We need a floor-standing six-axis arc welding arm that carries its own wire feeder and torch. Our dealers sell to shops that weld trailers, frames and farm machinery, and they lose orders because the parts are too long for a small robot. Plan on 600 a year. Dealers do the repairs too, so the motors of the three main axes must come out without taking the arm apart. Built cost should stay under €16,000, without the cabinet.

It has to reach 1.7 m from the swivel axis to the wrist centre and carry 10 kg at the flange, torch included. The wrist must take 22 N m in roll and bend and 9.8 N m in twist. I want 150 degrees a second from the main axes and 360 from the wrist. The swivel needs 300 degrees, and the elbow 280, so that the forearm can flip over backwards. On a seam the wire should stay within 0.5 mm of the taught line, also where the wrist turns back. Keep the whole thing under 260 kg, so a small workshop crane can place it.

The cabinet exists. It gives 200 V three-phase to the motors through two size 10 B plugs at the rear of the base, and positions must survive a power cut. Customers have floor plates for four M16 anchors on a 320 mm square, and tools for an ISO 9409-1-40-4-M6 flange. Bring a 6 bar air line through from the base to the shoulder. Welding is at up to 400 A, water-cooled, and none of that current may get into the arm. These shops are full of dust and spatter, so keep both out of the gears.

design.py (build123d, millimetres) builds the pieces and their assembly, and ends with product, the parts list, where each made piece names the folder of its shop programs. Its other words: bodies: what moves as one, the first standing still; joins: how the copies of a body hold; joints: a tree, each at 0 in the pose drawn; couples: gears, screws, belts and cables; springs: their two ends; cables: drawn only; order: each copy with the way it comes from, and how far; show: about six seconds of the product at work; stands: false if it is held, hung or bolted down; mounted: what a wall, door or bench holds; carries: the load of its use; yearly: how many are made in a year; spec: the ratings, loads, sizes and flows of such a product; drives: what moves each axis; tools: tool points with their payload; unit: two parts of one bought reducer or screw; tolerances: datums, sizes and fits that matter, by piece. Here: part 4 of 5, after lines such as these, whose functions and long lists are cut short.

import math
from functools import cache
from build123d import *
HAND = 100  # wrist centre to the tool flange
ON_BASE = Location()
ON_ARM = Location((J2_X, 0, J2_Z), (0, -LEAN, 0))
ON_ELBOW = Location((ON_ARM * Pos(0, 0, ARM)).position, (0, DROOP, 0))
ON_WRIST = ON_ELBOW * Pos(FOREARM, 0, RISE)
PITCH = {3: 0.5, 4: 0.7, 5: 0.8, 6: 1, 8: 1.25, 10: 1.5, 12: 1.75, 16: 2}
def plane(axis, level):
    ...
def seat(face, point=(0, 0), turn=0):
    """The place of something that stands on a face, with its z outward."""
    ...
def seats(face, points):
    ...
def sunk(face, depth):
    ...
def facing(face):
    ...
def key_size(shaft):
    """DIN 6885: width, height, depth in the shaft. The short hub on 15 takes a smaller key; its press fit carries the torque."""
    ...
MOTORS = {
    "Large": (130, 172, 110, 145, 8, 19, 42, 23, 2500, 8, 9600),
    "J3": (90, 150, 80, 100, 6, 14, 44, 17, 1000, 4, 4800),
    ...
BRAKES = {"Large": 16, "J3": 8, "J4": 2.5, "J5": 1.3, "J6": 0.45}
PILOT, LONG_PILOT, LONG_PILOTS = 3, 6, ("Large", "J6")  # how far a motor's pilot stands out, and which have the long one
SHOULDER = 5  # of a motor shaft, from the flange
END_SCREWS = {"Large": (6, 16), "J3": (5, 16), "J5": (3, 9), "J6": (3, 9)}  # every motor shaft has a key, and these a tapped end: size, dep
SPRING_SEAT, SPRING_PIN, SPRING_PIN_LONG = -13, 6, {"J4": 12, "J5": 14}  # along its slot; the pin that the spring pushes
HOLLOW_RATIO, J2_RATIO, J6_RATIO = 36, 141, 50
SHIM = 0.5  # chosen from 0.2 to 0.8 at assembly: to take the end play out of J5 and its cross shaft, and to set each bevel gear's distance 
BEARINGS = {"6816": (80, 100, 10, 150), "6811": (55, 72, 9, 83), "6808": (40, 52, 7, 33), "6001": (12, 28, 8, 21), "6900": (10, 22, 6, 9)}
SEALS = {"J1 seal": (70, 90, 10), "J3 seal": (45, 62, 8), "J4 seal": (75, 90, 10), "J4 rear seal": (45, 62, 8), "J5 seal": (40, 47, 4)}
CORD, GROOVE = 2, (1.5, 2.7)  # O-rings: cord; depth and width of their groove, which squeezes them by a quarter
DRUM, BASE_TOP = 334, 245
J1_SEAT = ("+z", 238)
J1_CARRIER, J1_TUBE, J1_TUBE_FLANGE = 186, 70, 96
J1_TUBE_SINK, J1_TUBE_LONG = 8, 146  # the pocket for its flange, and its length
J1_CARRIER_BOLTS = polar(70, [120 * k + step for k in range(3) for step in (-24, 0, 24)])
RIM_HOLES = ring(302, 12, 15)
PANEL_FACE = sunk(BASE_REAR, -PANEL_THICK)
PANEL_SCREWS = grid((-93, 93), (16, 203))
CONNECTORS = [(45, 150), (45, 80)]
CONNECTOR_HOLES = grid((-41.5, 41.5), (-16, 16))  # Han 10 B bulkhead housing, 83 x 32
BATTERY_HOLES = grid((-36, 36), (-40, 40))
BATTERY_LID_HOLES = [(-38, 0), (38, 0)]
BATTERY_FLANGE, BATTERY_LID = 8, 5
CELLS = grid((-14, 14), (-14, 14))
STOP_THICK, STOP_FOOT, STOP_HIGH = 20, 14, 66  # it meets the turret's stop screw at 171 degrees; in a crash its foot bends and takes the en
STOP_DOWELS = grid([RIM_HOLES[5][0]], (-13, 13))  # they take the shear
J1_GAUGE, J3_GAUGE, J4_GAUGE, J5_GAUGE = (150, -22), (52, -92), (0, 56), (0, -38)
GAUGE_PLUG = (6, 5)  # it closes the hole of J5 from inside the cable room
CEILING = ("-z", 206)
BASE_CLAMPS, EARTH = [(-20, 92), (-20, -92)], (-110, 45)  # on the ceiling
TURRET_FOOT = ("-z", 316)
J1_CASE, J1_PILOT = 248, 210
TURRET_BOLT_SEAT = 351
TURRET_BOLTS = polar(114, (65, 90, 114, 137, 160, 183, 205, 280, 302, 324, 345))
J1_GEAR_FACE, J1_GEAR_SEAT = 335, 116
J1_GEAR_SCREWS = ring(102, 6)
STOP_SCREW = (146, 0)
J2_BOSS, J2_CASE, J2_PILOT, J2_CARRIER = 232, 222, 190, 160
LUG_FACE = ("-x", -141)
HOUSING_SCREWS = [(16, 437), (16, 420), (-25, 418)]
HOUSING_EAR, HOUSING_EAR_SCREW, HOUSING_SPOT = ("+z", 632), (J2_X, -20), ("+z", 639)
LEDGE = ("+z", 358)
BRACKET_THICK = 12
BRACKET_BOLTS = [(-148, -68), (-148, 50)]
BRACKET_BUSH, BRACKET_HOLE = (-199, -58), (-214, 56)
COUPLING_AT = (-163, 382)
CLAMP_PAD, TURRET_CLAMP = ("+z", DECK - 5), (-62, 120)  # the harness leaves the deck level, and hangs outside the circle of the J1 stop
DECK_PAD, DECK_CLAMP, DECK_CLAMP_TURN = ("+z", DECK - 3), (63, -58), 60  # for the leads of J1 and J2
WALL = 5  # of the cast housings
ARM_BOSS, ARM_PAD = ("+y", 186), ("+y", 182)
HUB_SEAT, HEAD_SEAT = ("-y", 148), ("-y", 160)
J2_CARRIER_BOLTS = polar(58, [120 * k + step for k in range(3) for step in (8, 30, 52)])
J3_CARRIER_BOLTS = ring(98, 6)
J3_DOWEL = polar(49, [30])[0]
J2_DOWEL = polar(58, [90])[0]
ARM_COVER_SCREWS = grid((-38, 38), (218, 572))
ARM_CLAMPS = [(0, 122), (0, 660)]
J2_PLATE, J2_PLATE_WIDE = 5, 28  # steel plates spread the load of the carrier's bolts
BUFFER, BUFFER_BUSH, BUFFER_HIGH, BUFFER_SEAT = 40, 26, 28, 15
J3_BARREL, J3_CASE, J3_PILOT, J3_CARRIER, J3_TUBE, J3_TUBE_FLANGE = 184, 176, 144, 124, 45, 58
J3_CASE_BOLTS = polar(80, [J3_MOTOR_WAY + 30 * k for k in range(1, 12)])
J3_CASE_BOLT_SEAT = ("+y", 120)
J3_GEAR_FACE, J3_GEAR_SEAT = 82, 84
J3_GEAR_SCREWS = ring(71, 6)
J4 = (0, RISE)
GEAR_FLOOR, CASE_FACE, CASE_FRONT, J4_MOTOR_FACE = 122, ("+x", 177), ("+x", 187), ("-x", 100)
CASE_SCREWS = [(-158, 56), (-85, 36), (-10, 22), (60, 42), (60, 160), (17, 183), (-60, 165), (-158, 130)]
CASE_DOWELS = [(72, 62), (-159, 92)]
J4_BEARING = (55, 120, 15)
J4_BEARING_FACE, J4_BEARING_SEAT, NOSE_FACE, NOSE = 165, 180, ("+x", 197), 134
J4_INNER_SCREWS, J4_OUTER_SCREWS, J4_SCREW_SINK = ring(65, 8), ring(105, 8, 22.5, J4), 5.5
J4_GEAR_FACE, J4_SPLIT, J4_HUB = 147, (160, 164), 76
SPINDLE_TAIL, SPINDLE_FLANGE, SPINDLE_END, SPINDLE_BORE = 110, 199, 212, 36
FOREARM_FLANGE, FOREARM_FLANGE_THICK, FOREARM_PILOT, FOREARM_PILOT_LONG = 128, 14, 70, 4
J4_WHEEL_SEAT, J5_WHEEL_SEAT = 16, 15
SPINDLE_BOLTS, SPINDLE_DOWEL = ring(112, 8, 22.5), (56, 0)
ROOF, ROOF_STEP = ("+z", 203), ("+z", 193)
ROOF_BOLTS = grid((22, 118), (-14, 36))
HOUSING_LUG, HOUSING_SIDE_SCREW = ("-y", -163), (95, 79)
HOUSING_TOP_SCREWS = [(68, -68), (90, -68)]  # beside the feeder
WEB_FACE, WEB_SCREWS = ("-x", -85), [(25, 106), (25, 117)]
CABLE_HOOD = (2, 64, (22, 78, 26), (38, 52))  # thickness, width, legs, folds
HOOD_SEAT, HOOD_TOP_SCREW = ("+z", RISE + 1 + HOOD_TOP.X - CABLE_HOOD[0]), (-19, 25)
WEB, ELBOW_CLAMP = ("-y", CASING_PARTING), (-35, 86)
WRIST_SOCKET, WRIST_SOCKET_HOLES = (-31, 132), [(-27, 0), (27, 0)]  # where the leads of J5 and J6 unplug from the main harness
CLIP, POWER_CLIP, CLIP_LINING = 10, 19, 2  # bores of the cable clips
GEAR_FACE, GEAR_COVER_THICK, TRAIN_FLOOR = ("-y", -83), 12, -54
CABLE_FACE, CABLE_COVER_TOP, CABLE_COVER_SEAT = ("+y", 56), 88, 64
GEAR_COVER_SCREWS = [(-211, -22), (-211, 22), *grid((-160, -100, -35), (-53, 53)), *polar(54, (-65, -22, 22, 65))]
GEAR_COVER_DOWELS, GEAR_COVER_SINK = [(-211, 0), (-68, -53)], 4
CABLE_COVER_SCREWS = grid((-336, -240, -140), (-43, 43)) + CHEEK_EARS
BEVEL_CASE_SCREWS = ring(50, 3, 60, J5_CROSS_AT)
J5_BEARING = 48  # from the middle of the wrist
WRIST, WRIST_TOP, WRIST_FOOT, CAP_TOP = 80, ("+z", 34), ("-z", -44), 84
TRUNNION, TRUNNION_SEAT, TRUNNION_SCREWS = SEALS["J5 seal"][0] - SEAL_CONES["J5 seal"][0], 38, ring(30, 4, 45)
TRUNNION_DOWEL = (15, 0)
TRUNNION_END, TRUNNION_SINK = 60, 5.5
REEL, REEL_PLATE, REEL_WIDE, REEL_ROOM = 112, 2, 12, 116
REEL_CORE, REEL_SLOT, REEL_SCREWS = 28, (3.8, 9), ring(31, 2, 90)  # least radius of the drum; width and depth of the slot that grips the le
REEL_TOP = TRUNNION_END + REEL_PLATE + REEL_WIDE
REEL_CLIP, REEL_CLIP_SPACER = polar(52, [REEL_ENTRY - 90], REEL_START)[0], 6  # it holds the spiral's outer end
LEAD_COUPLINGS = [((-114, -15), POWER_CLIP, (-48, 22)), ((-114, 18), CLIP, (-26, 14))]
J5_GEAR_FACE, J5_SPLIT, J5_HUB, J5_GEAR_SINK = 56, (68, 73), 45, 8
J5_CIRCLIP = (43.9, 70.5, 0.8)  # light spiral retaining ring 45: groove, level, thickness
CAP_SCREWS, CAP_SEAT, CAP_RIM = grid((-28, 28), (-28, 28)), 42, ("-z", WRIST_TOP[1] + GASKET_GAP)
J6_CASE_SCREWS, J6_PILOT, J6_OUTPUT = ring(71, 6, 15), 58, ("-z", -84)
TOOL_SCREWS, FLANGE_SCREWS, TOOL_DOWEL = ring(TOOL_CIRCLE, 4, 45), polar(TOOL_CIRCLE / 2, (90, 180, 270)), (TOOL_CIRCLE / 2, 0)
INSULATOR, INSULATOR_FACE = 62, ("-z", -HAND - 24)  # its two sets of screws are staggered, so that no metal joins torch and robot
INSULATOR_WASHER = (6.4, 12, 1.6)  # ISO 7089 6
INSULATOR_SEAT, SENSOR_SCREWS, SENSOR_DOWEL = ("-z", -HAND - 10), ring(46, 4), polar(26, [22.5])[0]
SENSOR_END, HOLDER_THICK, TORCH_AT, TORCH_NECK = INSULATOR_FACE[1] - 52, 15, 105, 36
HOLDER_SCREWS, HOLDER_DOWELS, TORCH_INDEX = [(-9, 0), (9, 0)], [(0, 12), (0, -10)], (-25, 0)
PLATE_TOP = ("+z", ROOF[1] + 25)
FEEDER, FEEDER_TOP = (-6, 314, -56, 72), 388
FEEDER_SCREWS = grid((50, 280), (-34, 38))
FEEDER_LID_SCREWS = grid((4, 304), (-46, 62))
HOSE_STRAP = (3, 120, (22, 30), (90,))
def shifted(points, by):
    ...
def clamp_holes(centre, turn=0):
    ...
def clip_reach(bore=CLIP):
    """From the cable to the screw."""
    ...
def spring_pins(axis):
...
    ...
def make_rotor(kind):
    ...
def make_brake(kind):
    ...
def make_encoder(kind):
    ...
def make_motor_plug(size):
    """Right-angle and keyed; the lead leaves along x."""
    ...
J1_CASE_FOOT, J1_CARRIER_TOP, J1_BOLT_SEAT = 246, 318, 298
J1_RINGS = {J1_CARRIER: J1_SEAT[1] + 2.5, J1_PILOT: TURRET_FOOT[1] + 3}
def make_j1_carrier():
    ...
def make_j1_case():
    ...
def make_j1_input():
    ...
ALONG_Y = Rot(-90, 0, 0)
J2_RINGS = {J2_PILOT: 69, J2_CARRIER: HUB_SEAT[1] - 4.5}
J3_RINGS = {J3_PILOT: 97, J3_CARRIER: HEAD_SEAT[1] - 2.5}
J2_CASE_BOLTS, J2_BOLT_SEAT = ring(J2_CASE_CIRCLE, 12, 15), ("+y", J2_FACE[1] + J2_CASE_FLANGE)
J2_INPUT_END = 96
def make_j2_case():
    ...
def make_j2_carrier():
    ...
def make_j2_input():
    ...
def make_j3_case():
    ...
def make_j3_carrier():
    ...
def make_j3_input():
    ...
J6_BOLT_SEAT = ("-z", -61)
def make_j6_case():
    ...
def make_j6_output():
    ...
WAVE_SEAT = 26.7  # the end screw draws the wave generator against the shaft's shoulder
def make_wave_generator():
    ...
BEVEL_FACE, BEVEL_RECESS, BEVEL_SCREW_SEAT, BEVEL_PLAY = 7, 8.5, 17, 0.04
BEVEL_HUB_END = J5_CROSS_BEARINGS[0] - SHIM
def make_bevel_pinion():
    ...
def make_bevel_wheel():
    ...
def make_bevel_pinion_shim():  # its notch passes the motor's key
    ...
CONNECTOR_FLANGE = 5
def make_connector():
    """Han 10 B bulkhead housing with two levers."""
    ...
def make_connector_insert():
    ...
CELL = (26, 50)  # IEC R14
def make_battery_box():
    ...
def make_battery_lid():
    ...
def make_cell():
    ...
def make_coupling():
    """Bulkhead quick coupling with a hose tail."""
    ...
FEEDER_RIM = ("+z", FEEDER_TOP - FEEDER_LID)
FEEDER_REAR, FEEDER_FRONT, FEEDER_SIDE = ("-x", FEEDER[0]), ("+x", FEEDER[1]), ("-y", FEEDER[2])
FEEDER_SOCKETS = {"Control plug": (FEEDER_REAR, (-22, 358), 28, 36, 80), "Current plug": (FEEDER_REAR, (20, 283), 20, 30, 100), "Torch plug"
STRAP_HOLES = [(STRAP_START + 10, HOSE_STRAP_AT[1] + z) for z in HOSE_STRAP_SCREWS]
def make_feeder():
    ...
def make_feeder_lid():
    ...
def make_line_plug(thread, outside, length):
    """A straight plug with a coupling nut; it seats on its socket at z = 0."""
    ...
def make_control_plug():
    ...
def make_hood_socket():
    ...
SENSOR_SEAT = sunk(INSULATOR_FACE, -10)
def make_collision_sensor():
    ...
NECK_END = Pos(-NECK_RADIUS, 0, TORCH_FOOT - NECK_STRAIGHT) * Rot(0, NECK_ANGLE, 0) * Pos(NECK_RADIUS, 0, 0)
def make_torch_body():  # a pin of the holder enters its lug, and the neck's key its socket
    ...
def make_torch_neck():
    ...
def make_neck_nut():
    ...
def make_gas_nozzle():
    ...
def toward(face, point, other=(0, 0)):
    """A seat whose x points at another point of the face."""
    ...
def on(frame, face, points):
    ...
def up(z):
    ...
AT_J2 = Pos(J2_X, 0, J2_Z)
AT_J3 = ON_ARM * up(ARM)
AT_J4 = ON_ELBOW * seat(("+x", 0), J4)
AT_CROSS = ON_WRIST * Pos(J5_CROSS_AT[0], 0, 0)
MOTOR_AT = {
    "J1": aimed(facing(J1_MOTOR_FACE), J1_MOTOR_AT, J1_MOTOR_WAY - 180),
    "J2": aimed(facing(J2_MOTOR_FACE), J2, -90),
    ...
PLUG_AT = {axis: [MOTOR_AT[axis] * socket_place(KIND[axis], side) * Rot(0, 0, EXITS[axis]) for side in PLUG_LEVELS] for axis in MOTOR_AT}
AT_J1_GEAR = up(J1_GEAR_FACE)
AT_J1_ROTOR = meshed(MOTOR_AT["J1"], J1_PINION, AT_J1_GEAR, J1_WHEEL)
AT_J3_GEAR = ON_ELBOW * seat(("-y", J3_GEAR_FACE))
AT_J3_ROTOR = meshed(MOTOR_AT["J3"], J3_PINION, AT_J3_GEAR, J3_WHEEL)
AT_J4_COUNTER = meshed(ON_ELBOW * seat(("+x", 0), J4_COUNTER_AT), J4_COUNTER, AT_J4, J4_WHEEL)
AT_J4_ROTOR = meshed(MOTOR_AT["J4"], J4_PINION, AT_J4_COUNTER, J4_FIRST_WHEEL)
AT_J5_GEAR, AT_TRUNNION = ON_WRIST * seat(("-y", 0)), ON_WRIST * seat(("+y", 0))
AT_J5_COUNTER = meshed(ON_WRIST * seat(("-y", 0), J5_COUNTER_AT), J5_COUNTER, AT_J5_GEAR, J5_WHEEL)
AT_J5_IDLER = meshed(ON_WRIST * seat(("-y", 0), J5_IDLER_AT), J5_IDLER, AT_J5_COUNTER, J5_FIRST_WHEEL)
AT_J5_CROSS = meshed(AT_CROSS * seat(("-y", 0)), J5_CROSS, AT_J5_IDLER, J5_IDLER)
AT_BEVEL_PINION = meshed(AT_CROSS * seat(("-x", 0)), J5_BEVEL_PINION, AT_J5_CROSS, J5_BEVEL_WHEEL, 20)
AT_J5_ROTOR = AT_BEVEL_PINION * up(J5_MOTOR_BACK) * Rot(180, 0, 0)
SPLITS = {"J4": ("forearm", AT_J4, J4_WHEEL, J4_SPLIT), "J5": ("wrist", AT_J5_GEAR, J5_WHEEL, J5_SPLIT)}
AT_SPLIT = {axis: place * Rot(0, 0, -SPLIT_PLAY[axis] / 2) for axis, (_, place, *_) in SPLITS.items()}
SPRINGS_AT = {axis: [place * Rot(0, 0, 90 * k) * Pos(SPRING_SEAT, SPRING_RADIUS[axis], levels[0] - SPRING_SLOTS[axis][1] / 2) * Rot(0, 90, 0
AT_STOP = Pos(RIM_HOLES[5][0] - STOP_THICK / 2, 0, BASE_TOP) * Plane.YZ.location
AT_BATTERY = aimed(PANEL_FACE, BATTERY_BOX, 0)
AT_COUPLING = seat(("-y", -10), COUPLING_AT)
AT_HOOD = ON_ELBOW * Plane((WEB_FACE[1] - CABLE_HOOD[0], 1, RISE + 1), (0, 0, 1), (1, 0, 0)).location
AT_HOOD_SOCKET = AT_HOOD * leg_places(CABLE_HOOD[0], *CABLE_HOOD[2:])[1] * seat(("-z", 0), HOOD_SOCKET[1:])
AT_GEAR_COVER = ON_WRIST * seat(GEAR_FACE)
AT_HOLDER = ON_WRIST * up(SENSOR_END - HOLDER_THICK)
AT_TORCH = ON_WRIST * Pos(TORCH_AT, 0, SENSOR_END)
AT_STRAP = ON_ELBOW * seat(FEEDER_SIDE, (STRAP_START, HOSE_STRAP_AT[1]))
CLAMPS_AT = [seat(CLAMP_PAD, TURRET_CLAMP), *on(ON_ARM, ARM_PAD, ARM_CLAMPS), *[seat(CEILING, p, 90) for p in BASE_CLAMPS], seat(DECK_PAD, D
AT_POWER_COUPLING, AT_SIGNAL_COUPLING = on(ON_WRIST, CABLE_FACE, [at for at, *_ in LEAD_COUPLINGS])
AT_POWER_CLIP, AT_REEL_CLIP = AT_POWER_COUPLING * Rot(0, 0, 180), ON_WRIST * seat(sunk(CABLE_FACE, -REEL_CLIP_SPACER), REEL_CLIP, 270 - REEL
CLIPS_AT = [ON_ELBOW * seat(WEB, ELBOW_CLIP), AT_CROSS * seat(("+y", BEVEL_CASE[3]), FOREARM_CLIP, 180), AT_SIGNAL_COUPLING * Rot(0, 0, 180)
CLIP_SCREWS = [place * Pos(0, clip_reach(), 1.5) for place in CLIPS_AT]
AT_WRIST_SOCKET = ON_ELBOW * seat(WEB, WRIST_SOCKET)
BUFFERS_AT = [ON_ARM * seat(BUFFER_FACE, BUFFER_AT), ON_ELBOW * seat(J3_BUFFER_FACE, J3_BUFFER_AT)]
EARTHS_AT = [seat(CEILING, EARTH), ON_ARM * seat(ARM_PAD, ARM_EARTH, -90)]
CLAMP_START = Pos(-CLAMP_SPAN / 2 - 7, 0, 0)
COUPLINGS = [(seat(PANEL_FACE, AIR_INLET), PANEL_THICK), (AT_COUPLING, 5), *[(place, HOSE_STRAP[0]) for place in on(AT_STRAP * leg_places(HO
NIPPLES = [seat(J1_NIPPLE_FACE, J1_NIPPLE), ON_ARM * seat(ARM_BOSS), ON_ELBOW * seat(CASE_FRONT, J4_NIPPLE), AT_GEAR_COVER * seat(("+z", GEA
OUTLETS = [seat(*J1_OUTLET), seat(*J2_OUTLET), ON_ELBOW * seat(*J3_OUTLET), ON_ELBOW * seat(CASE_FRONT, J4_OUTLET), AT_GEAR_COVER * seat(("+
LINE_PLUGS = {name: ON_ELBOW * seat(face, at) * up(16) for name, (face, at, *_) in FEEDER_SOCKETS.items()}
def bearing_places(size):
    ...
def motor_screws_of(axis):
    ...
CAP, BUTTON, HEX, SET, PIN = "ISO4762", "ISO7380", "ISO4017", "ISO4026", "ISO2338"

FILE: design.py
# Screws and pins: body, standard, size, length, places. Cap screws are class 12.9, and every screw is set with thread locker
FIXINGS = {
    "J1 carrier bolt": ("base", CAP, 12, 80, seats(("+z", J1_BOLT_SEAT), J1_CARRIER_BOLTS)),
    "J1 stop screw": ("base", CAP, 10, 30, seats(("+z", BASE_TOP + STOP_FOOT), RIM_HOLES[5:7])),
    "J1 stop dowel": ("base", PIN, 10, 24, seats(("+z", BASE_TOP - 12), STOP_DOWELS)),
    "Base clamp screw": ("base", CAP, 6, 10, seats(sunk(CEILING, -2), [p for c in BASE_CLAMPS for p in clamp_holes(c, 90)])),
    "Earth screw": ("base", CAP, 6, 10, seats(sunk(CEILING, -2), [EARTH])),
    "Panel screw": ("base", CAP, 8, 16, seats(PANEL_FACE, PANEL_SCREWS)),
    "Connector screw": ("base", CAP, 4, 10, seats(sunk(PANEL_FACE, -CONNECTOR_FLANGE), [p for c in CONNECTORS for p in shifted(CONNECTOR_HOLES, c)])),
    "Battery box screw": ("base", CAP, 4, 8, on(AT_BATTERY, ("+z", 3), BATTERY_HOLES)),
    "Battery lid screw": ("base", BUTTON, 4, 12, on(AT_BATTERY, ("+z", BATTERY_FLANGE + BATTERY_LID), BATTERY_LID_HOLES)),
    "J1 gear screw": ("J1 gear", CAP, 6, 20, on(AT_J1_GEAR, ("+z", 11), J1_GEAR_SCREWS)),
    "J1 pinion screw": ("J1 rotor", CAP, 6, 16, [AT_J1_ROTOR * up(46)]),
    "Stop screw": ("turret", CAP, 16, 30, seats(TURRET_FOOT, [STOP_SCREW])),
    "Turret bolt": ("turret", CAP, 10, 55, seats(("+z", TURRET_BOLT_SEAT), TURRET_BOLTS)),
    "J1 motor screw": ("turret", CAP, 8, 25, motor_screws_of("J1")),
    "J2 motor screw": ("turret", CAP, 8, 25, motor_screws_of("J2")),
    "J2 case bolt": ("turret", CAP, 8, 35, on(AT_J2, J2_BOLT_SEAT, J2_CASE_BOLTS)),
    "Bracket bolt": ("turret", HEX, 8, 25, seats(sunk(LEDGE, -BRACKET_THICK), BRACKET_BOLTS)),
    "Shoulder housing screw": ("turret", CAP, 5, 12, seats(sunk(LUG_FACE, -WALL), HOUSING_SCREWS)),
    "Shoulder housing top screw": ("turret", BUTTON, 5, 16, seats(HOUSING_SPOT, [HOUSING_EAR_SCREW])),
    "Turret clamp screw": ("turret", CAP, 6, 10, seats(sunk(CLAMP_PAD, -2), clamp_holes(TURRET_CLAMP))),
    "Deck clamp screw": ("turret", CAP, 6, 10, seats(sunk(DECK_PAD, -2), clamp_holes(DECK_CLAMP, DECK_CLAMP_TURN))),
    "J2 input screw": ("J2 rotor", CAP, 6, 65, [MOTOR_AT["J2"] * up(J2_INPUT_END)]),
    "J2 carrier bolt": ("arm", CAP, 12, 65, on(ON_ARM, sunk(ARM_BOSS, -J2_PLATE), J2_CARRIER_BOLTS)),
    "J3 carrier bolt": ("arm", CAP, 10, 45, on(AT_J3, sunk(ARM_BOSS, -2), J3_CARRIER_BOLTS)),
    "Arm cover screw": ("arm", CAP, 5, 12, on(ON_ARM, sunk(ARM_PAD, -2), ARM_COVER_SCREWS)),
    "Arm clamp screw": ("arm", CAP, 6, 10, on(ON_ARM, sunk(ARM_PAD, -2), [p for c in ARM_CLAMPS for p in clamp_holes(c)])),
    "Arm earth screw": ("arm", CAP, 6, 10, [EARTHS_AT[1] * up(2)]),
    "J2 buffer screw": ("arm", CAP, 12, 35, [BUFFERS_AT[0] * up(BUFFER_SEAT)]),
    "J3 gear screw": ("J3 gear", CAP, 5, 16, on(AT_J3_GEAR, ("+z", 8), J3_GEAR_SCREWS)),
    "J3 pinion screw": ("J3 rotor", CAP, 5, 16, [AT_J3_ROTOR * up(49)]),
    "J3 case bolt": ("elbow", CAP, 6, 30, on(ON_ELBOW, J3_CASE_BOLT_SEAT, J3_CASE_BOLTS)),
    "J3 motor screw": ("elbow", CAP, 6, 20, motor_screws_of("J3")),
    "J4 motor screw": ("elbow", CAP, 5, 16, motor_screws_of("J4")),
    "Case dowel": ("elbow", PIN, 6, 14, on(ON_ELBOW, sunk(CASE_FACE, 9), CASE_DOWELS[1:])),
    "Case screw": ("elbow", CAP, 5, 20, on(ON_ELBOW, CASE_FRONT, CASE_SCREWS)),
    "Elbow housing side screw": ("elbow", BUTTON, 6, 12, on(ON_ELBOW, ("-y", ELBOW_SIDE), [HOUSING_SIDE_SCREW])),
    "Elbow housing top screw": ("elbow", BUTTON, 4, 12, on(ON_ELBOW, sunk(ROOF_STEP, -WALL), HOUSING_TOP_SCREWS)),
    "Hood screw": ("elbow", BUTTON, 4, 8, on(ON_ELBOW, sunk(WEB_FACE, -CABLE_HOOD[0]), WEB_SCREWS)),
    "Hood top screw": ("elbow", BUTTON, 4, 8, on(ON_ELBOW, sunk(HOOD_SEAT, -CABLE_HOOD[0]), [HOOD_TOP_SCREW])),
    "Elbow clip screw": ("elbow", CAP, 5, 10, CLIP_SCREWS[:1]),
    "Elbow clamp screw": ("elbow", CAP, 6, 10, on(ON_ELBOW, sunk(WEB, -2), clamp_holes(ELBOW_CLAMP))),
    "Wrist socket screw": ("elbow", BUTTON, 4, 10, on(AT_WRIST_SOCKET, ("+z", 3), WRIST_SOCKET_HOLES)),
    "J3 buffer screw": ("elbow", CAP, 12, 35, [BUFFERS_AT[1] * up(BUFFER_SEAT)]),
    "J4 bearing screw": ("elbow", CAP, 5, 20, on(ON_ELBOW, ("-x", J4_BEARING_FACE + J4_SCREW_SINK), J4_OUTER_SCREWS)),
    "Feeder plate screw": ("elbow", CAP, 8, 25, on(ON_ELBOW, sunk(PLATE_TOP, 11), ROOF_BOLTS)),
    "Feeder screw": ("elbow", CAP, 8, 20, on(ON_ELBOW, sunk(PLATE_TOP, -4), FEEDER_SCREWS)),
    "Feeder lid screw": ("elbow", BUTTON, 5, 20, on(ON_ELBOW, ("+z", FEEDER_TOP), FEEDER_LID_SCREWS)),
    "Strap screw": ("elbow", BUTTON, 5, 10, on(ON_ELBOW, sunk(FEEDER_SIDE, -HOSE_STRAP[0]), STRAP_HOLES)),
    "J4 set screw": ("J4 rotor", SET, 4, 6, on(AT_J4_ROTOR, ("+y", 11.5), J4_SET_SCREWS)),
    "J4 gear screw": ("forearm", CAP, 5, 35, on(AT_J4, ("-z", J4_GEAR_FACE + J4_SCREW_SINK), J4_INNER_SCREWS)),
    **{f"{axis} spring pin": (f"{axis} split", PIN, SPRING_PIN, SPRING_PIN_LONG[axis], on(AT_SPLIT[axis], ("-z", levels[1]), spring_pins(axis))) for axis, (*_, levels) in SPLITS.items()},
    "Spindle bolt": ("forearm", CAP, 6, 25, on(AT_J4, ("+z", SPINDLE_END + FOREARM_FLANGE_THICK), SPINDLE_BOLTS)),
    "J5 motor screw": ("forearm", CAP, 5, 16, motor_screws_of("J5")),
    "Bevel case screw": ("forearm", CAP, 5, 20, on(ON_WRIST, ("-y", TRAIN_FLOOR + 1), BEVEL_CASE_SCREWS)),
    "Gear cover dowel": ("forearm", PIN, 5, 12, on(ON_WRIST, sunk(GEAR_FACE, 8), GEAR_COVER_DOWELS[1:])),
    "Gear cover screw": ("forearm", CAP, 4, 16, on(AT_GEAR_COVER, ("+z", GEAR_COVER_THICK - GEAR_COVER_SINK), GEAR_COVER_SCREWS)),
    "Cable cover screw": ("forearm", CAP, 5, 16, on(ON_WRIST, ("+y", CABLE_COVER_SEAT), CABLE_COVER_SCREWS)),
    "Forearm clip screw": ("forearm", CAP, 5, 10, [*CLIP_SCREWS[1:3], AT_POWER_CLIP * Pos(0, clip_reach(POWER_CLIP), 1.5)]),
    "Wrist clip screw": ("forearm", CAP, 5, 16, CLIP_SCREWS[3:]),
    "Bevel pinion screw": ("J5 rotor", CAP, 3, 16, [AT_BEVEL_PINION * seat(("-z", BEVEL_SCREW_SEAT))]),
    "Bevel wheel screw": ("J5 cross", CAP, 4, 10, on(AT_J5_CROSS, ("-z", BEVEL_RECESS - 1.5), [(0, 0)])),
    "J5 gear screw": ("wrist", CAP, 5, 35, on(AT_J5_GEAR, ("+z", J5_SPLIT[1] - J5_GEAR_SINK), TRUNNION_SCREWS)),
    "Trunnion screw": ("wrist", CAP, 5, 25, on(AT_TRUNNION, ("+z", TRUNNION_END - TRUNNION_SINK), TRUNNION_SCREWS)),
    "Reel screw": ("wrist", CAP, 4, 25, on(AT_TRUNNION, ("+z", REEL_TOP + REEL_PLATE), REEL_SCREWS)),
    "J6 motor screw": ("wrist", CAP, 4, 16, motor_screws_of("J6")[::2]),
    "Wrist cap screw": ("wrist", CAP, 4, 16, on(ON_WRIST, ("+z", CAP_SEAT), CAP_SCREWS)),
    "J6 case screw": ("wrist", CAP, 4, 25, on(ON_WRIST, J6_BOLT_SEAT, J6_CASE_SCREWS)),
    "Wave generator screw": ("J6 rotor", CAP, 3, 8, [MOTOR_AT["J6"] * up(WAVE_SEAT)]),
    "Flange screw": ("flange", CAP, 4, 20, on(ON_WRIST, ("-z", 5 - HAND), FLANGE_SCREWS)),
    "Insulator screw": ("flange", CAP, 6, 20, on(ON_WRIST, sunk(INSULATOR_SEAT, -INSULATOR_WASHER[2]), TOOL_SCREWS)),
    "Sensor screw": ("flange", CAP, 6, 20, on(ON_WRIST, SENSOR_SEAT, SENSOR_SCREWS)),
    "Holder dowel": ("flange", PIN, 5, 14, on(AT_HOLDER, ("+z", HOLDER_THICK - 8), HOLDER_DOWELS[:1])),
    "Holder screw": ("flange", CAP, 6, 25, on(AT_HOLDER, ("-z", 0), HOLDER_SCREWS)),
    "Torch clamp screw": ("flange", CAP, 6, 25, on(AT_HOLDER, ("-y", -14), [(TORCH_AT + 34, HOLDER_THICK / 2)])),
}

# Where a spigot or a round dowel locates a piece, a diamond pin clocks it, relieved along the line between the two: body, size, shank, head, places
DIAMOND_PINS = {
    "J2 dowel": ("arm", 10, 12, 12, [ON_ARM * toward(facing(HUB_SEAT), J2_DOWEL)]),
    "J3 dowel": ("arm", 8, 10, 10, [AT_J3 * toward(facing(HEAD_SEAT), J3_DOWEL)]),
    "Case diamond pin": ("elbow", 6, 9, 5, [ON_ELBOW * toward(CASE_FACE, *CASE_DOWELS)]),
    "Spindle dowel": ("forearm", 6, 9, 11, [AT_J4 * toward(("+z", SPINDLE_END), SPINDLE_DOWEL)]),
    "Gear cover diamond pin": ("forearm", 5, 8, 4, [ON_WRIST * toward(GEAR_FACE, *GEAR_COVER_DOWELS)]),
    "Trunnion dowel": ("wrist", 5, 8, 6, [AT_J5_GEAR * toward(("+z", TRUNNION_SEAT), TRUNNION_DOWEL)]),
    "Flange dowel": ("flange", 6, 6, 8, [ON_WRIST * toward(J6_OUTPUT, TOOL_DOWEL)]),
    "Insulator dowel": ("flange", 6, 5, 5, [ON_WRIST * toward(("+z", -HAND), TOOL_DOWEL)]),
    "Sensor dowel": ("flange", 4, 6, 4, [ON_WRIST * toward(INSULATOR_FACE, SENSOR_DOWEL)]),
    "Holder diamond pin": ("flange", 5, 8, 6, [AT_HOLDER * toward(("+z", HOLDER_THICK), *HOLDER_DOWELS[::-1]), AT_TORCH * toward(("+z", 0), TORCH_INDEX)]),
}
FIXINGS |= {name: (body, None, size, shank + head, places) for name, (body, size, shank, head, places) in DIAMOND_PINS.items()}


def fixings(name):
    _, standard, size, length, places = FIXINGS[name]
    return [(place, make_fixing(standard, size, length) if standard else make_diamond_pin(*DIAMOND_PINS[name][1:4])) for place in places]


if __name__ == "__main__":
    clamp, j5_seal, pressure_plate = make_harness_clamp(), make_lip_seal("J5 seal"), make_j2_pressure_plate()
    assembly = Compound(children=[
        ON_BASE * make_base(),  # Base-1
        plane(*PANEL_FACE).location * make_panel(),  # Panel-1
        *[place * make_connector() for place in seats(PANEL_FACE, CONNECTORS)],  # Connector
        *[place * make_connector_insert() for place in seats(PANEL_FACE, CONNECTORS)],  # Connector insert
        AT_BATTERY * make_battery_box(),  # Battery box-1
        AT_BATTERY * up(BATTERY_FLANGE) * make_battery_lid(),  # Battery lid-1
        *[place * make_cell() for place in on(AT_BATTERY, ("+z", BATTERY_FLANGE - CELL[1]), CELLS)],  # Cell
        AT_STOP * make_j1_stop(),  # J1 stop-1
        up(J1_SEAT[1] - J1_TUBE_SINK) * make_j1_tube(),  # J1 tube-1
        up(J1_SEAT[1] - J1_TUBE_SINK / 2) * make_o_ring("J1 tube"),  # J1 tube O-ring-1
        *[place * make_earth_terminal() for place in EARTHS_AT],  # Earth terminal
        ON_BASE * make_j1_carrier(),  # J1 carrier-1
        ON_BASE * make_j1_case(),  # J1 case-1
        ON_BASE * make_j1_input(),  # J1 input-1
        up(J1_RINGS[J1_CARRIER]) * make_o_ring("J1 carrier"),  # J1 carrier O-ring-1
        up(J1_RINGS[J1_PILOT]) * make_o_ring("J1 case"),  # J1 case O-ring-1
        AT_J1_GEAR * make_j1_gear(),  # J1 gear-1
        AT_J1_ROTOR * make_j1_pinion(),  # J1 pinion-1
        AT_J1_ROTOR * up(44) * make_washer(6.6, 22, 2),  # J1 end washer-1
        seat(("-z", 374)) * make_lip_seal("J1 seal"),  # J1 seal-1
        ON_BASE * make_turret(),  # Turret-1
        ON_BASE * make_shoulder_housing(),  # Shoulder housing-1
        up(LEDGE[1]) * make_rear_bracket(),  # Rear bracket-1
        seat(LEDGE, BRACKET_BUSH) * make_bracket_bush(),  # Bracket bush-1
        AT_COUPLING * Pos(0, LEDGE[1] + BRACKET_THICK - COUPLING_AT[1], -5) * make_coupling_lug(),  # Coupling lug-1
        *[MOTOR_AT[axis] * make_stator("Large") for axis in ("J1", "J2")],  # Large stator
        *[place * make_rotor("Large") for place in (AT_J1_ROTOR, MOTOR_AT["J2"])],  # Large rotor
        *[MOTOR_AT[axis] * make_brake("Large") for axis in ("J1", "J2")],  # Large brake
        *[MOTOR_AT[axis] * make_encoder("Large") for axis in ("J1", "J2")],  # Large encoder
        AT_J2 * make_j2_case(),  # J2 case-1
        ON_ARM * make_j2_carrier(),  # J2 carrier-1
        MOTOR_AT["J2"] * make_j2_input(),  # J2 input-1
        AT_J2 * ALONG_Y * up(J2_RINGS[J2_PILOT]) * make_o_ring("J2 case"),  # J2 case O-ring-1
        AT_J2 * ALONG_Y * up(J2_RINGS[J2_CARRIER]) * make_o_ring("J2 carrier"),  # J2 carrier O-ring-1
        ON_ARM * seat(HUB_SEAT) * up(GROOVE[0] - CORD / 2) * make_o_ring("J2 centre"),  # J2 centre O-ring-1
        *[MOTOR_AT[axis] * up(GROOVE[0] - CORD / 2) * make_o_ring("Large motor") for axis in ("J1", "J2")],  # Large motor O-ring
        MOTOR_AT["J3"] * up(PILOT + GROOVE[0] - CORD / 2) * make_o_ring("J3 motor"),  # J3 motor O-ring-1
        MOTOR_AT["J4"] * up(PILOT + GROOVE[0] - CORD / 2) * make_o_ring("J4 motor"),  # J4 motor O-ring-1
        MOTOR_AT["J5"] * up(PILOT + GROOVE[0] - CORD / 2) * make_o_ring("J5 motor"),  # J5 motor O-ring-1
        MOTOR_AT["J6"] * up(GROOVE[0] - CORD / 2) * make_o_ring("J6 motor"),  # J6 motor O-ring-1
        ON_WRIST * seat(WRIST_FOOT) * up(GROOVE[0] - CORD / 2) * make_o_ring("J6 case"),  # J6 case O-ring-1
        *[ON_ARM * Rot(0, 120 * k, 0) * seat(facing(sunk(ARM_BOSS, -J2_PLATE))) * pressure_plate for k in range(3)],  # J2 pressure plate
        *[place * make_washer(10.5, 20, 2) for place in on(AT_J3, ARM_BOSS, J3_CARRIER_BOLTS)],  # J3 washer
        ON_ARM * make_lower_arm(),  # Lower arm-1
        ON_ARM * seat(("-y", ARM_PAD[1] + 2)) * make_arm_cover(),  # Arm cover-1
        *[place * CLAMP_START * clamp for place in CLAMPS_AT],  # Harness clamp
        *[place * make_clamp_pad() for place in CLAMPS_AT],  # Clamp pad
        *[place * make_cable_clip(CLIP) for place in CLIPS_AT],  # Cable clip
        AT_REEL_CLIP * Pos(0, clip_reach(), -REEL_CLIP_SPACER) * make_washer(5.3, 10, REEL_CLIP_SPACER),  # Clip spacer-1
        AT_POWER_CLIP * make_cable_clip(POWER_CLIP),  # Power clip-1
        AT_POWER_COUPLING * make_lead_coupling(*LEAD_COUPLINGS[0][1:]),  # Power coupling-1
        AT_SIGNAL_COUPLING * make_lead_coupling(*LEAD_COUPLINGS[1][1:]),  # Lead coupling-1
        AT_WRIST_SOCKET * make_wrist_socket(),  # Wrist socket-1
        AT_WRIST_SOCKET * make_wrist_plug(),  # Wrist plug-1
        *[place * make_buffer() for place in BUFFERS_AT],  # Buffer
        *[place * make_buffer_bush() for place in BUFFERS_AT],  # Buffer bush
        AT_J3 * seat(HEAD_SEAT) * make_j3_tube(),  # J3 tube-1
        AT_J3 * seat(HEAD_SEAT) * up(5) * make_o_ring("J3 tube"),  # J3 tube O-ring-1
        AT_J3 * make_j3_carrier(),  # J3 carrier-1
        ON_ELBOW * make_j3_case(),  # J3 case-1
        ON_ELBOW * make_j3_input(),  # J3 input-1
        AT_J3 * ALONG_Y * up(J3_RINGS[J3_CARRIER]) * make_o_ring("J3 carrier"),  # J3 carrier O-ring-1
        AT_J3 * ALONG_Y * up(J3_RINGS[J3_PILOT]) * make_o_ring("J3 case"),  # J3 case O-ring-1
        AT_J3_GEAR * make_j3_gear(),  # J3 gear-1
        AT_J3_ROTOR * make_j3_pinion(),  # J3 pinion-1
        AT_J3_ROTOR * up(47) * make_washer(5.5, 18, 2),  # J3 end washer-1
        ON_ELBOW * seat(("+y", 48)) * make_lip_seal("J3 seal"),  # J3 seal-1
        MOTOR_AT["J3"] * make_stator("J3"),  # J3 stator-1
        AT_J3_ROTOR * make_rotor("J3"),  # J3 rotor-1
        MOTOR_AT["J3"] * make_brake("J3"),  # J3 brake-1
        MOTOR_AT["J3"] * make_encoder("J3"),  # J3 encoder-1
        ON_ELBOW * make_elbow_casing(),  # Elbow casing-1
        ON_ELBOW * make_case_cover(),  # Case cover-1
        ON_ELBOW * make_elbow_housing(),  # Elbow housing-1
        AT_HOOD * make_cable_hood(),  # Cable hood-1
        AT_HOOD_SOCKET * make_hood_socket(),  # Hood socket-1
        AT_HOOD_SOCKET * up(-CABLE_HOOD[0] - 5) * make_nut(20, 24, 5),  # Socket nut-1
        AT_HOOD_SOCKET * up(16) * make_line_plug(20, 28, 52),  # Hood plug-1
        MOTOR_AT["J4"] * make_stator("J4"),  # J4 stator-1
        AT_J4_ROTOR * make_rotor("J4"),  # J4 rotor-1
        MOTOR_AT["J4"] * make_brake("J4"),  # J4 brake-1
        MOTOR_AT["J4"] * make_encoder("J4"),  # J4 encoder-1
        AT_J4_ROTOR * make_j4_pinion(),  # J4 pinion-1
        AT_J4_COUNTER * make_j4_countershaft(),  # J4 countershaft-1
        AT_J4_COUNTER * make_j4_wheel(),  # J4 wheel-1
        AT_J4_COUNTER * make_key(J4_WHEEL_SEAT, *J4_COUNTER_KEY),  # J4 wheel key-1
        AT_J4 * make_spindle(),  # Spindle-1
        AT_J4 * make_j4_gear(),  # J4 gear-1
        AT_SPLIT["J4"] * make_j4_split_gear(),  # J4 split gear-1
        *[place * make_gear_spring("J4") for place in SPRINGS_AT["J4"]],  # Gear spring
        AT_J4 * up(J4_BEARING_FACE) * make_j4_bearing_ring(False),  # J4 bearing outer-1
        AT_J4 * up(J4_BEARING_FACE) * make_j4_bearing_ring(True),  # J4 bearing inner-1
        ON_ELBOW * seat(facing(NOSE_FACE), J4) * make_lip_seal("J4 seal"),  # J4 seal-1
        AT_J4 * up(GEAR_FLOOR - SEALS["J4 rear seal"][2]) * make_lip_seal("J4 rear seal"),  # J4 rear seal-1
        ON_WRIST * make_forearm(),  # Forearm-1
        AT_GEAR_COVER * make_gear_cover(),  # Gear cover-1
        ON_WRIST * make_cable_cover(),  # Cable cover-1
        ON_WRIST * seat(CABLE_FACE) * make_cable_cover_gasket(),  # Cable cover gasket-1
        ON_WRIST * seat(CABLE_FACE, J5_GAUGE) * make_fixing(SET, *GAUGE_PLUG),  # Gauge plug-1
        AT_CROSS * make_bevel_case(),  # Bevel case-1
        AT_CROSS * seat(("+y", BEVEL_CASE[3])) * make_end_cap(),  # End cap-1
        MOTOR_AT["J5"] * make_stator("J5"),  # J5 stator-1
        AT_J5_ROTOR * make_rotor("J5"),  # J5 rotor-1
        MOTOR_AT["J5"] * make_brake("J5"),  # J5 brake-1
        MOTOR_AT["J5"] * make_encoder("J5"),  # J5 encoder-1
        AT_BEVEL_PINION * make_bevel_pinion(),  # Bevel pinion-1
        AT_J5_ROTOR * up(SHOULDER) * make_bevel_pinion_shim(),  # Bevel pinion shim-1
        AT_J5_CROSS * make_bevel_wheel(),  # Bevel wheel-1
        AT_J5_CROSS * up(BEVEL_HUB_END) * make_washer(12.1, 16, SHIM),  # Bevel wheel shim-1
        AT_J5_CROSS * up(J5_CROSS_BEARINGS[1]) * make_washer(22, 27.8, SHIM),  # Cross shaft shim-1
        AT_J5_CROSS * make_key(12, *J5_CROSS_KEY),  # Bevel wheel key-1
        AT_J5_CROSS * up(BEVEL_RECESS - 1.5) * make_washer(4.3, 16, 1.5),  # Bevel end washer-1
        AT_J5_CROSS * make_j5_cross_shaft(),  # J5 cross shaft-1
        AT_J5_CROSS * make_j5_inner_spacer(),  # J5 inner spacer-1
        AT_J5_CROSS * make_j5_outer_spacer(),  # J5 outer spacer-1
        AT_J5_IDLER * make_j5_idler(),  # J5 idler-1
        AT_J5_COUNTER * make_j5_countershaft(),  # J5 countershaft-1
        AT_J5_COUNTER * make_j5_wheel(),  # J5 wheel-1
        AT_J5_COUNTER * make_key(J5_WHEEL_SEAT, *J5_COUNTER_KEY),  # J5 wheel key-1
        AT_J5_GEAR * make_j5_gear(),  # J5 gear-1
        AT_SPLIT["J5"] * make_j5_split_gear(),  # J5 split gear-1
        *[place * make_gear_spring("J5") for place in SPRINGS_AT["J5"]],  # J5 gear spring
        AT_J5_GEAR * up(J5_CIRCLIP[1]) * make_j5_circlip(),  # J5 circlip-1
        AT_TRUNNION * make_trunnion(),  # Trunnion-1
        AT_TRUNNION * up(J5_BEARING - SHIM) * make_washer(47, 51.8, SHIM),  # J5 shim-1
        AT_TRUNNION * up(TRUNNION_END) * make_cable_bush(),  # Cable bush-1
        AT_TRUNNION * up(TRUNNION_END + REEL_PLATE) * make_cable_drum(),  # Cable drum-1
        *[AT_TRUNNION * up(level) * make_reel_plate() for level in (TRUNNION_END, REEL_TOP)],  # Reel plate
        *[place * up(J5_BEARING - 4.5) * j5_seal for place in (AT_J5_GEAR, AT_TRUNNION)],  # J5 seal
        ON_WRIST * make_wrist_housing(),  # Wrist housing-1
        ON_WRIST * make_wrist_cap(),  # Wrist cap-1
        ON_WRIST * seat(WRIST_TOP) * make_wrist_cap_gasket(),  # Wrist cap gasket-1
        MOTOR_AT["J6"] * make_stator("J6"),  # J6 stator-1
        MOTOR_AT["J6"] * make_rotor("J6"),  # J6 rotor-1
        MOTOR_AT["J6"] * make_brake("J6"),  # J6 brake-1
        MOTOR_AT["J6"] * make_encoder("J6"),  # J6 encoder-1
        MOTOR_AT["J6"] * make_wave_generator(),  # Wave generator-1
        ON_WRIST * make_j6_case(),  # J6 case-1
        ON_WRIST * make_j6_output(),  # J6 output-1
        ON_WRIST * make_tool_flange(),  # Tool flange-1
        ON_WRIST * make_insulating_flange(),  # Insulating flange-1
        *[place * make_washer(*INSULATOR_WASHER) for place in on(ON_WRIST, INSULATOR_SEAT, TOOL_SCREWS)],  # Insulator washer
        ON_WRIST * make_collision_sensor(),  # Collision sensor-1
        AT_HOLDER * make_torch_holder(),  # Torch holder-1
        AT_TORCH * make_torch_body(),  # Torch body-1
        AT_TORCH * make_torch_neck(),  # Torch neck-1
        AT_TORCH * make_neck_nut(),  # Neck nut-1
        AT_TORCH * NECK_END * make_gas_nozzle(),  # Gas nozzle-1
        ON_ELBOW * make_feeder_plate(),  # Feeder plate-1
        *[place * make_washer(8.4, 24, 2) for place in on(ON_ELBOW, sunk(PLATE_TOP, 13), ROOF_BOLTS)],  # Plate washer
        ON_ELBOW * make_feeder(),  # Feeder-1
        ON_ELBOW * up(FEEDER_RIM[1]) * make_feeder_lid(),  # Feeder lid-1
        LINE_PLUGS["Control plug"] * make_control_plug(),  # Control plug-1
        LINE_PLUGS["Current plug"] * make_line_plug(*FEEDER_SOCKETS["Current plug"][2:]),  # Current plug-1
        LINE_PLUGS["Torch plug"] * make_line_plug(*FEEDER_SOCKETS["Torch plug"][2:]),  # Torch plug-1
        AT_STRAP * make_hose_strap(),  # Hose strap-1
        *[place * make_coupling() for place, _ in COUPLINGS],  # Coupling
        *[place * up(-wall - 6) * make_nut(12, 18, 6) for place, wall in COUPLINGS],  # Coupling nut
        *[place * make_grease_nipple() for place in NIPPLES],  # Grease nipple
        *[place * make_fixing(SET, 8, 8) for place in OUTLETS],  # Outlet plug
        *[place * make_motor_plug(23) for place in PLUG_AT["J1"] + PLUG_AT["J2"]],  # M23 plug
        *[place * make_motor_plug(17) for place in PLUG_AT["J3"] + PLUG_AT["J4"]],  # M17 plug
        *[place * make_motor_plug(8) for place in PLUG_AT["J5"] + PLUG_AT["J6"]],  # M8 plug
        *[place * make_bearing_ring("6816", False) for place in bearing_places("6816")],  # Bearing 6816 outer
        *[place * make_bearing_ring("6816", True) for place in bearing_places("6816")],  # Bearing 6816 inner
        *[place * make_bearing_ring("6811", False) for place in bearing_places("6811")],  # Bearing 6811 outer
        *[place * make_bearing_ring("6811", True) for place in bearing_places("6811")],  # Bearing 6811 inner
        *[place * make_bearing_ring("6808", False) for place in bearing_places("6808")],  # Bearing 6808 outer
        *[place * make_bearing_ring("6808", True) for place in bearing_places("6808")],  # Bearing 6808 inner
        *[place * make_bearing_ring("6001", False) for place in bearing_places("6001")],  # Bearing 6001 outer
        *[place * make_bearing_ring("6001", True) for place in bearing_places("6001")],  # Bearing 6001 inner
        *[place * make_bearing_ring("6900", False) for place in bearing_places("6900")],  # Bearing 6900 outer
        *[place * make_bearing_ring("6900", True) for place in bearing_places("6900")],  # Bearing 6900 inner
        *[place * piece for place, piece in fixings("J1 carrier bolt")],  # J1 carrier bolt
        *[place * piece for place, piece in fixings("J1 stop screw")],  # J1 stop screw
        *[place * piece for place, piece in fixings("J1 stop dowel")],  # J1 stop dowel
        *[place * piece for place, piece in fixings("Base clamp screw")],  # Base clamp screw
        *[place * piece for place, piece in fixings("Earth screw")],  # Earth screw
        *[place * piece for place, piece in fixings("Panel screw")],  # Panel screw
        *[place * piece for place, piece in fixings("Connector screw")],  # Connector screw
        *[place * piece for place, piece in fixings("Battery box screw")],  # Battery box screw
        *[place * piece for place, piece in fixings("Battery lid screw")],  # Battery lid screw
        *[place * piece for place, piece in fixings("J1 gear screw")],  # J1 gear screw
        *[place * piece for place, piece in fixings("J1 pinion screw")],  # J1 pinion screw
        *[place * piece for place, piece in fixings("Stop screw")],  # Stop screw
        *[place * piece for place, piece in fixings("Turret bolt")],  # Turret bolt
        *[place * piece for place, piece in fixings("J1 motor screw")],  # J1 motor screw
        *[place * piece for place, piece in fixings("J2 motor screw")],  # J2 motor screw
        *[place * piece for place, piece in fixings("J2 case bolt")],  # J2 case bolt
        *[place * piece for place, piece in fixings("Bracket bolt")],  # Bracket bolt
        *[place * piece for place, piece in fixings("Shoulder housing screw")],  # Shoulder housing screw
        *[place * piece for place, piece in fixings("Shoulder housing top screw")],  # Shoulder housing top screw
        *[place * piece for place, piece in fixings("Turret clamp screw")],  # Turret clamp screw
        *[place * piece for place, piece in fixings("Deck clamp screw")],  # Deck clamp screw
        *[place * piece for place, piece in fixings("J2 input screw")],  # J2 input screw
        *[place * piece for place, piece in fixings("J2 dowel")],  # J2 dowel
        *[place * piece for place, piece in fixings("J2 carrier bolt")],  # J2 carrier bolt
        *[place * piece for place, piece in fixings("J3 dowel")],  # J3 dowel
        *[place * piece for place, piece in fixings("J3 carrier bolt")],  # J3 carrier bolt
        *[place * piece for place, piece in fixings("Arm cover screw")],  # Arm cover screw
        *[place * piece for place, piece in fixings("Arm clamp screw")],  # Arm clamp screw
        *[place * piece for place, piece in fixings("Arm earth screw")],  # Arm earth screw
        *[place * piece for place, piece in fixings("J2 buffer screw")],  # J2 buffer screw
        *[place * piece for place, piece in fixings("J3 gear screw")],  # J3 gear screw
        *[place * piece for place, piece in fixings("J3 pinion screw")],  # J3 pinion screw
        *[place * piece for place, piece in fixings("J3 case bolt")],  # J3 case bolt
        *[place * piece for place, piece in fixings("J3 motor screw")],  # J3 motor screw
        *[place * piece for place, piece in fixings("J4 motor screw")],  # J4 motor screw
        *[place * piece for place, piece in fixings("Case dowel")],  # Case dowel
        *[place * piece for place, piece in fixings("Case diamond pin")],  # Case diamond pin
        *[place * piece for place, piece in fixings("Case screw")],  # Case screw
        *[place * piece for place, piece in fixings("Elbow housing side screw")],  # Elbow housing side screw
        *[place * piece for place, piece in fixings("Elbow housing top screw")],  # Elbow housing top screw
        *[place * piece for place, piece in fixings("Hood screw")],  # Hood screw
        *[place * piece for place, piece in fixings("Hood top screw")],  # Hood top screw
        *[place * piece for place, piece in fixings("Elbow clip screw")],  # Elbow clip screw
        *[place * piece for place, piece in fixings("Elbow clamp screw")],  # Elbow clamp screw
        *[place * piece for place, piece in fixings("Wrist socket screw")],  # Wrist socket screw
        *[place * piece for place, piece in fixings("J3 buffer screw")],  # J3 buffer screw
        *[place * piece for place, piece in fixings("J4 bearing screw")],  # J4 bearing screw
        *[place * piece for place, piece in fixings("Feeder plate screw")],  # Feeder plate screw
        *[place * piece for place, piece in fixings("Feeder screw")],  # Feeder screw
        *[place * piece for place, piece in fixings("Feeder lid screw")],  # Feeder lid screw
        *[place * piece for place, piece in fixings("Strap screw")],  # Strap screw
        *[place * piece for place, piece in fixings("J4 set screw")],  # J4 set screw
        *[place * piece for place, piece in fixings("J4 gear screw")],  # J4 gear screw
        *[place * piece for place, piece in fixings("J4 spring pin")],  # J4 spring pin
        *[place * piece for place, piece in fixings("J5 spring pin")],  # J5 spring pin
        *[place * piece for place, piece in fixings("Spindle dowel")],  # Spindle dowel
        *[place * piece for place, piece in fixings("Spindle bolt")],  # Spindle bolt
        *[place * piece for place, piece in fixings("J5 motor screw")],  # J5 motor screw
        *[place * piece for place, piece in fixings("Bevel case screw")],  # Bevel case screw
        *[place * piece for place, piece in fixings("Gear cover dowel")],  # Gear cover dowel
        *[place * piece for place, piece in fixings("Gear cover diamond pin")],  # Gear cover diamond pin
        *[place * piece for place, piece in fixings("Gear cover screw")],  # Gear cover screw
        *[place * piece for place, piece in fixings("Cable cover screw")],  # Cable cover screw
        *[place * piece for place, piece in fixings("Forearm clip screw")],  # Forearm clip screw
        *[place * piece for place, piece in fixings("Bevel pinion screw")],  # Bevel pinion screw
        *[place * piece for place, piece in fixings("Bevel wheel screw")],  # Bevel wheel screw
        *[place * piece for place, piece in fixings("Trunnion dowel")],  # Trunnion dowel
        *[place * piece for place, piece in fixings("J5 gear screw")],  # J5 gear screw
        *[place * piece for place, piece in fixings("Trunnion screw")],  # Trunnion screw
        *[place * piece for place, piece in fixings("Wrist clip screw")],  # Wrist clip screw
        *[place * piece for place, piece in fixings("Reel screw")],  # Reel screw
        *[place * piece for place, piece in fixings("J6 motor screw")],  # J6 motor screw
        *[place * piece for place, piece in fixings("Wrist cap screw")],  # Wrist cap screw
        *[place * piece for place, piece in fixings("J6 case screw")],  # J6 case screw
        *[place * piece for place, piece in fixings("Wave generator screw")],  # Wave generator screw
        *[place * piece for place, piece in fixings("Flange dowel")],  # Flange dowel
        *[place * piece for place, piece in fixings("Flange screw")],  # Flange screw
        *[place * piece for place, piece in fixings("Insulator dowel")],  # Insulator dowel

        *[place * piece for place, piece in fixings("Insulator screw")],  # Insulator screw
        *[place * piece for place, piece in fixings("Sensor dowel")],  # Sensor dowel
        *[place * piece for place, piece in fixings("Sensor screw")],  # Sensor screw
        *[place * piece for place, piece in fixings("Holder dowel")],  # Holder dowel
        *[place * piece for place, piece in fixings("Holder diamond pin")],  # Holder diamond pin
        *[place * piece for place, piece in fixings("Holder screw")],  # Holder screw
        *[place * piece for place, piece in fixings("Torch clamp screw")],  # Torch clamp screw
    ])


# ================================================================ product
YELLOW, IRON, CAST, STEEL, GEAR_STEEL, ALLOY = "#ecc326 paint", "cast iron", "aluminium A356", "mild steel S235", "case-hardening steel 16MnCr5", "aluminium 6061-T6"
TOUGH_STEEL, PLATE_STEEL, SPRING_STEEL, LAMINATE, RUBBER = "alloy steel 42CrMo4", "structural steel S355", "spring steel", "phenolic laminate", "rubber NBR"
# The foundry ages the A356 castings to T6; the routes have no step for it
MADE = {
    (IRON, YELLOW): ["Base", "Turret"],
    (CAST, YELLOW): ["Shoulder housing", "Lower arm", "Elbow casing", "Case cover", "Elbow housing", "Forearm", "Cable cover", "Wrist cap"],
    (STEEL, YELLOW): ["Panel", "Arm cover", "Cable hood", "Harness clamp"],
    (PLATE_STEEL, YELLOW): ["J1 stop"],
    (STEEL, "#4a443e paint"): ["Rear bracket", "Coupling lug"],
    (PLATE_STEEL, "blackened steel"): ["J2 pressure plate"],
    (SPRING_STEEL, "steel"): ["Gear spring", "J5 gear spring"],
    (STEEL, "blackened steel"): ["Hose strap", "J5 inner spacer", "J5 outer spacer"],
    (STEEL, "zinc steel"): ["Bracket bush"],
    (GEAR_STEEL, "steel"): ["J1 gear", "J1 pinion", "J3 gear", "J3 pinion", "J4 gear", "J4 countershaft", "J4 wheel", "J4 pinion", "J5 cross shaft", "J5 idler", "J5 countershaft", "J5 wheel", "J5 gear", "J4 split gear", "J5 split gear"],
    (TOUGH_STEEL, "blackened steel"): ["J1 tube", "J3 tube", "Spindle", "Trunnion", "Tool flange"],
    (ALLOY, YELLOW): ["Gear cover", "Wrist housing"],
    (ALLOY, "aluminium"): ["Bevel case", "Torch holder", "Cable drum", "Reel plate"],
    (RUBBER, "black rubber"): ["Cable cover gasket", "Wrist cap gasket"],
    (LAMINATE, "#7d4a36 plastic"): ["Feeder plate", "Insulating flange"],
}


def xyz(vector):
    return [round(v, 4) + 0 for v in vector]


def point(frame, *at):
    return xyz((frame * Pos(*at)).position)


def way(frame, *direction):
    return xyz((Vector(point(frame, *direction)) - frame.position).normalized())


def thread(place, size, depth, male=False, pitch=None):
    """From a place down its z."""
    return {"male": male, "d": size, "pitch": pitch or PITCH[size], "from": point(place, 0, 0, 0), "to": point(place, 0, 0, -depth)}


def threads(face, at, size, depth):
    return [thread(place, size, depth) for place in seats(face, at)]


def bought(name, finish, grams, threads=(), material="steel"):
    return {"bought": name, "finish": finish, "material": material, "grams": grams, "threads": list(threads)}


def motor_pieces(kind):
    *_, out, plug, watts, torque, grams = MOTORS[kind]
    name = f"AC servo motor 200 V {watts} W {torque} N m, 4500 rpm at most, with shaft seal, 90 V brake of {BRAKES[kind]} N m and absolute encoder"
    socket = lambda side: [thread(socket_place(kind, side), plug, 0.4 * plug, True, 1)]
    end = [thread(up(out), *END_SCREWS[kind])] if kind in END_SCREWS else []
    return {f"{kind} stator": bought(name, "black paint", round(0.58 * grams)), f"{kind} rotor": bought(name, "steel", round(0.22 * grams), end),
            f"{kind} brake": bought(name, "black paint", round(0.16 * grams), socket(1)), f"{kind} encoder": bought(name, "#c0281e plastic", round(0.04 * grams), socket(-1), "PC")}


def line_plug(name, size, finish, grams):
    return bought(name, finish, grams, [thread(Location(), size, 10, pitch=1.5)], "brass")


J1_UNIT, J2_UNIT, J3_UNIT = f"hollow cycloidal reducer 1000 N m, {HOLLOW_RATIO}:1, with main bearings", f"cycloidal reducer 1100 N m, {J2_RATIO}:1, with main bearings", f"hollow cycloidal reducer 420 N m, {HOLLOW_RATIO}:1, with main bearings"
J6_UNIT = f"strain wave reducer size 17, {J6_RATIO}:1, with crossed-roller bearing, greased for life"
CONNECTOR_UNIT, FEEDER_UNIT, NECK_UNIT = "bulkhead connector Han 10 B with modular insert and earth contact, two levers", "four-roll wire feeder 42 V 100 W with encoder and gas valve", "water-cooled torch neck 22 degrees 400 A, keyed, with union nut, contact tip and gas nozzle"
J4_BEARING_UNIT = "crossed-roller bearing {} x {} x {} with mounting holes, preloaded".format(*J4_BEARING)
BUFFER_UNIT = f"polyurethane stop buffer {BUFFER} x {BUFFER_HIGH}, 95 Shore A, bonded to a steel bush for M12"
WRIST_CONNECTOR_UNIT = "keyed latching connector with two screened inserts: 12 poles at 5.08 pitch, two of them leading earths, 250 V 5 A, and 16 signal poles at 3.5 pitch, 50 V"
KEYS = {"J4 wheel key": (J4_WHEEL_SEAT, J4_COUNTER_KEY), "Bevel wheel key": (12, J5_CROSS_KEY), "J5 wheel key": (J5_WHEEL_SEAT, J5_COUNTER_KEY)}
PIECES = {
    **{name: {"folder": name.lower().replace(" ", "_"), "material": material, "finish": finish} for (material, finish), names in MADE.items() for name in names},
    **{name: {"bought": f"{standard} {'M' * (standard != PIN)}{size}x{length}", "finish": "steel" if standard == PIN else "blackened steel"} for name, (_, standard, size, length, _) in FIXINGS.items() if standard},
    **{name: {"bought": f"hardened diamond locating pin {size} x {shank + head}, with a round p6 shank of {shank}", "finish": "steel", "material": "steel"} for name, (_, size, shank, head, _) in DIAMOND_PINS.items()},
    **{name: piece for kind in MOTORS for name, piece in motor_pieces(kind).items()},
    **{f"Bearing {size} {part}": {"bought": f"BEARING {size}"} if d < 20 else bought(f"sealed deep-groove ball bearing {size}-2RS, {d} x {outside} x {width}", "steel", round(grams * share))
       for size, (d, outside, width, grams) in BEARINGS.items() for part, share in (("outer", 0.65), ("inner", 0.35))},
    **{name: bought(f"radial lip seal {d} x {outside} x {width}", "black rubber", round((outside**2 - d**2) * width / 900), material=RUBBER) for name, (d, outside, width) in SEALS.items()},
    **{f"{name} O-ring": {"bought": f"ORING {d:g}x{CORD}", "material": RUBBER} for name, d in O_RINGS.items()},
    **{name: {"bought": f"parallel key DIN 6885 A {key_size(d)[0]} x {key_size(d)[1]} x {z1 - z0:g}", "finish": "steel", "material": "steel C45"} for name, (d, (z0, z1)) in KEYS.items()},
    **{f"M{size} plug": bought(f"right-angle keyed servo plug M{size}, 250 V {amps} A", "nickel", grams, [thread(Location(), size, 0.4 * size, pitch=1)], "zinc") for size, amps, grams in ((23, 40, 110), (17, 20, 55), (8, 5, 8))},
    "J1 carrier": bought(J1_UNIT, "steel", 9500),
    "J1 case": bought(J1_UNIT, "black paint", 9000, threads(("+z", TURRET_FOOT[1]), TURRET_BOLTS, 10, 24)),
    "J1 input": bought(J1_UNIT, "steel", 1400, threads(("+z", J1_GEAR_FACE), J1_GEAR_SCREWS, 6, 10)),
    "J2 case": bought(J2_UNIT, "black paint", 4800),
    "J2 carrier": bought(J2_UNIT, "steel", 8200, threads(facing(HUB_SEAT), J2_CARRIER_BOLTS, 12, 26)),
    "J2 input": bought(J2_UNIT, "steel", 450),
    "J3 case": bought(J3_UNIT, "black paint", 3900),
    "J3 carrier": bought(J3_UNIT, "steel", 3900, threads(facing(HEAD_SEAT), J3_CARRIER_BOLTS, 10, 22)),
    "J3 input": bought(J3_UNIT, "steel", 700, threads(("-y", J3_GEAR_FACE), J3_GEAR_SCREWS, 5, 10)),
    "J6 case": bought(J6_UNIT, "black paint", 480),
    "J6 output": bought(J6_UNIT, "blackened steel", 300, threads(J6_OUTPUT, FLANGE_SCREWS, 4, 11)),
    "Wave generator": bought(J6_UNIT, "steel", 90),
    "Bevel pinion": bought("bevel gear module 1, 15 teeth, hardened and lapped", "steel", 28),
    "Bevel wheel": bought("bevel gear module 1, 45 teeth, hardened and lapped", "steel", 80),
    "J1 end washer": bought("washer ISO 7094 6", "zinc steel", 5),
    "J3 end washer": bought("washer ISO 7094 5", "zinc steel", 4),
    "Bevel end washer": bought("large washer 4.3 x 16 x 1.5", "zinc steel", 2),
    "J4 bearing outer": bought(J4_BEARING_UNIT, "steel", 620),
    "J4 bearing inner": bought(J4_BEARING_UNIT, "steel", 380),
    "J5 circlip": {**bought("light spiral retaining ring for a shaft of 45, 0.8 thick", "blackened steel", 3, material="spring steel"), "flexible": True},
    "J3 washer": bought("hardened washer ISO 7089 10", "blackened steel", 4),
    "J5 shim": bought(f"bearing shim 47 x 52 x {SHIM}", "steel", 2),
    "Bevel pinion shim": bought(f"arbor shim with keyway 9 x 15 x {SHIM}", "steel", 0.4),
    "Bevel wheel shim": bought(f"bearing shim 12 x 16 x {SHIM}", "steel", 0.3),
    "Cross shaft shim": bought(f"shim ring DIN 988 22 x 28 x {SHIM}", "steel", 0.9),
    "Gauge plug": bought("screw plug M6 x 5 with hexagon socket and sealing coat", "zinc steel", 1, [thread(Location(), *GAUGE_PLUG, True)]),
    "Outlet plug": bought("screw plug M8 x 8 with hexagon socket and sealing coat", "zinc steel", 2, [thread(Location(), 8, 8, True)]),
    "Clamp pad": bought("slit self-adhesive foam cable pad 40 x 24 x 50", "black rubber", 5, material="foam"),
    "Cable clip": bought(f"rubber-lined P-clip {CLIP} for M5", "zinc steel", 6),
    "Power clip": bought(f"rubber-lined P-clip {POWER_CLIP} for M5", "zinc steel", 10),
    "Clip spacer": bought(f"spacer sleeve 5.3 x 10 x {REEL_CLIP_SPACER}", "zinc steel", 3),
    "Power coupling": bought("keyed in-line servo plug and socket M15 with crimp contacts: three phases, leading earth and a brake pair, 630 V 14 A", "nickel", 55, material="zinc"),
    "Lead coupling": bought("keyed screened in-line signal plug and socket M8, 8 poles, 30 V 1.5 A", "nickel", 14, material="zinc"),
    "Wrist socket": bought(WRIST_CONNECTOR_UNIT, "black plastic", 28, material="PBT-GF30 V0"),
    "Wrist plug": bought(WRIST_CONNECTOR_UNIT, "black plastic", 28, material="PBT-GF30 V0"),
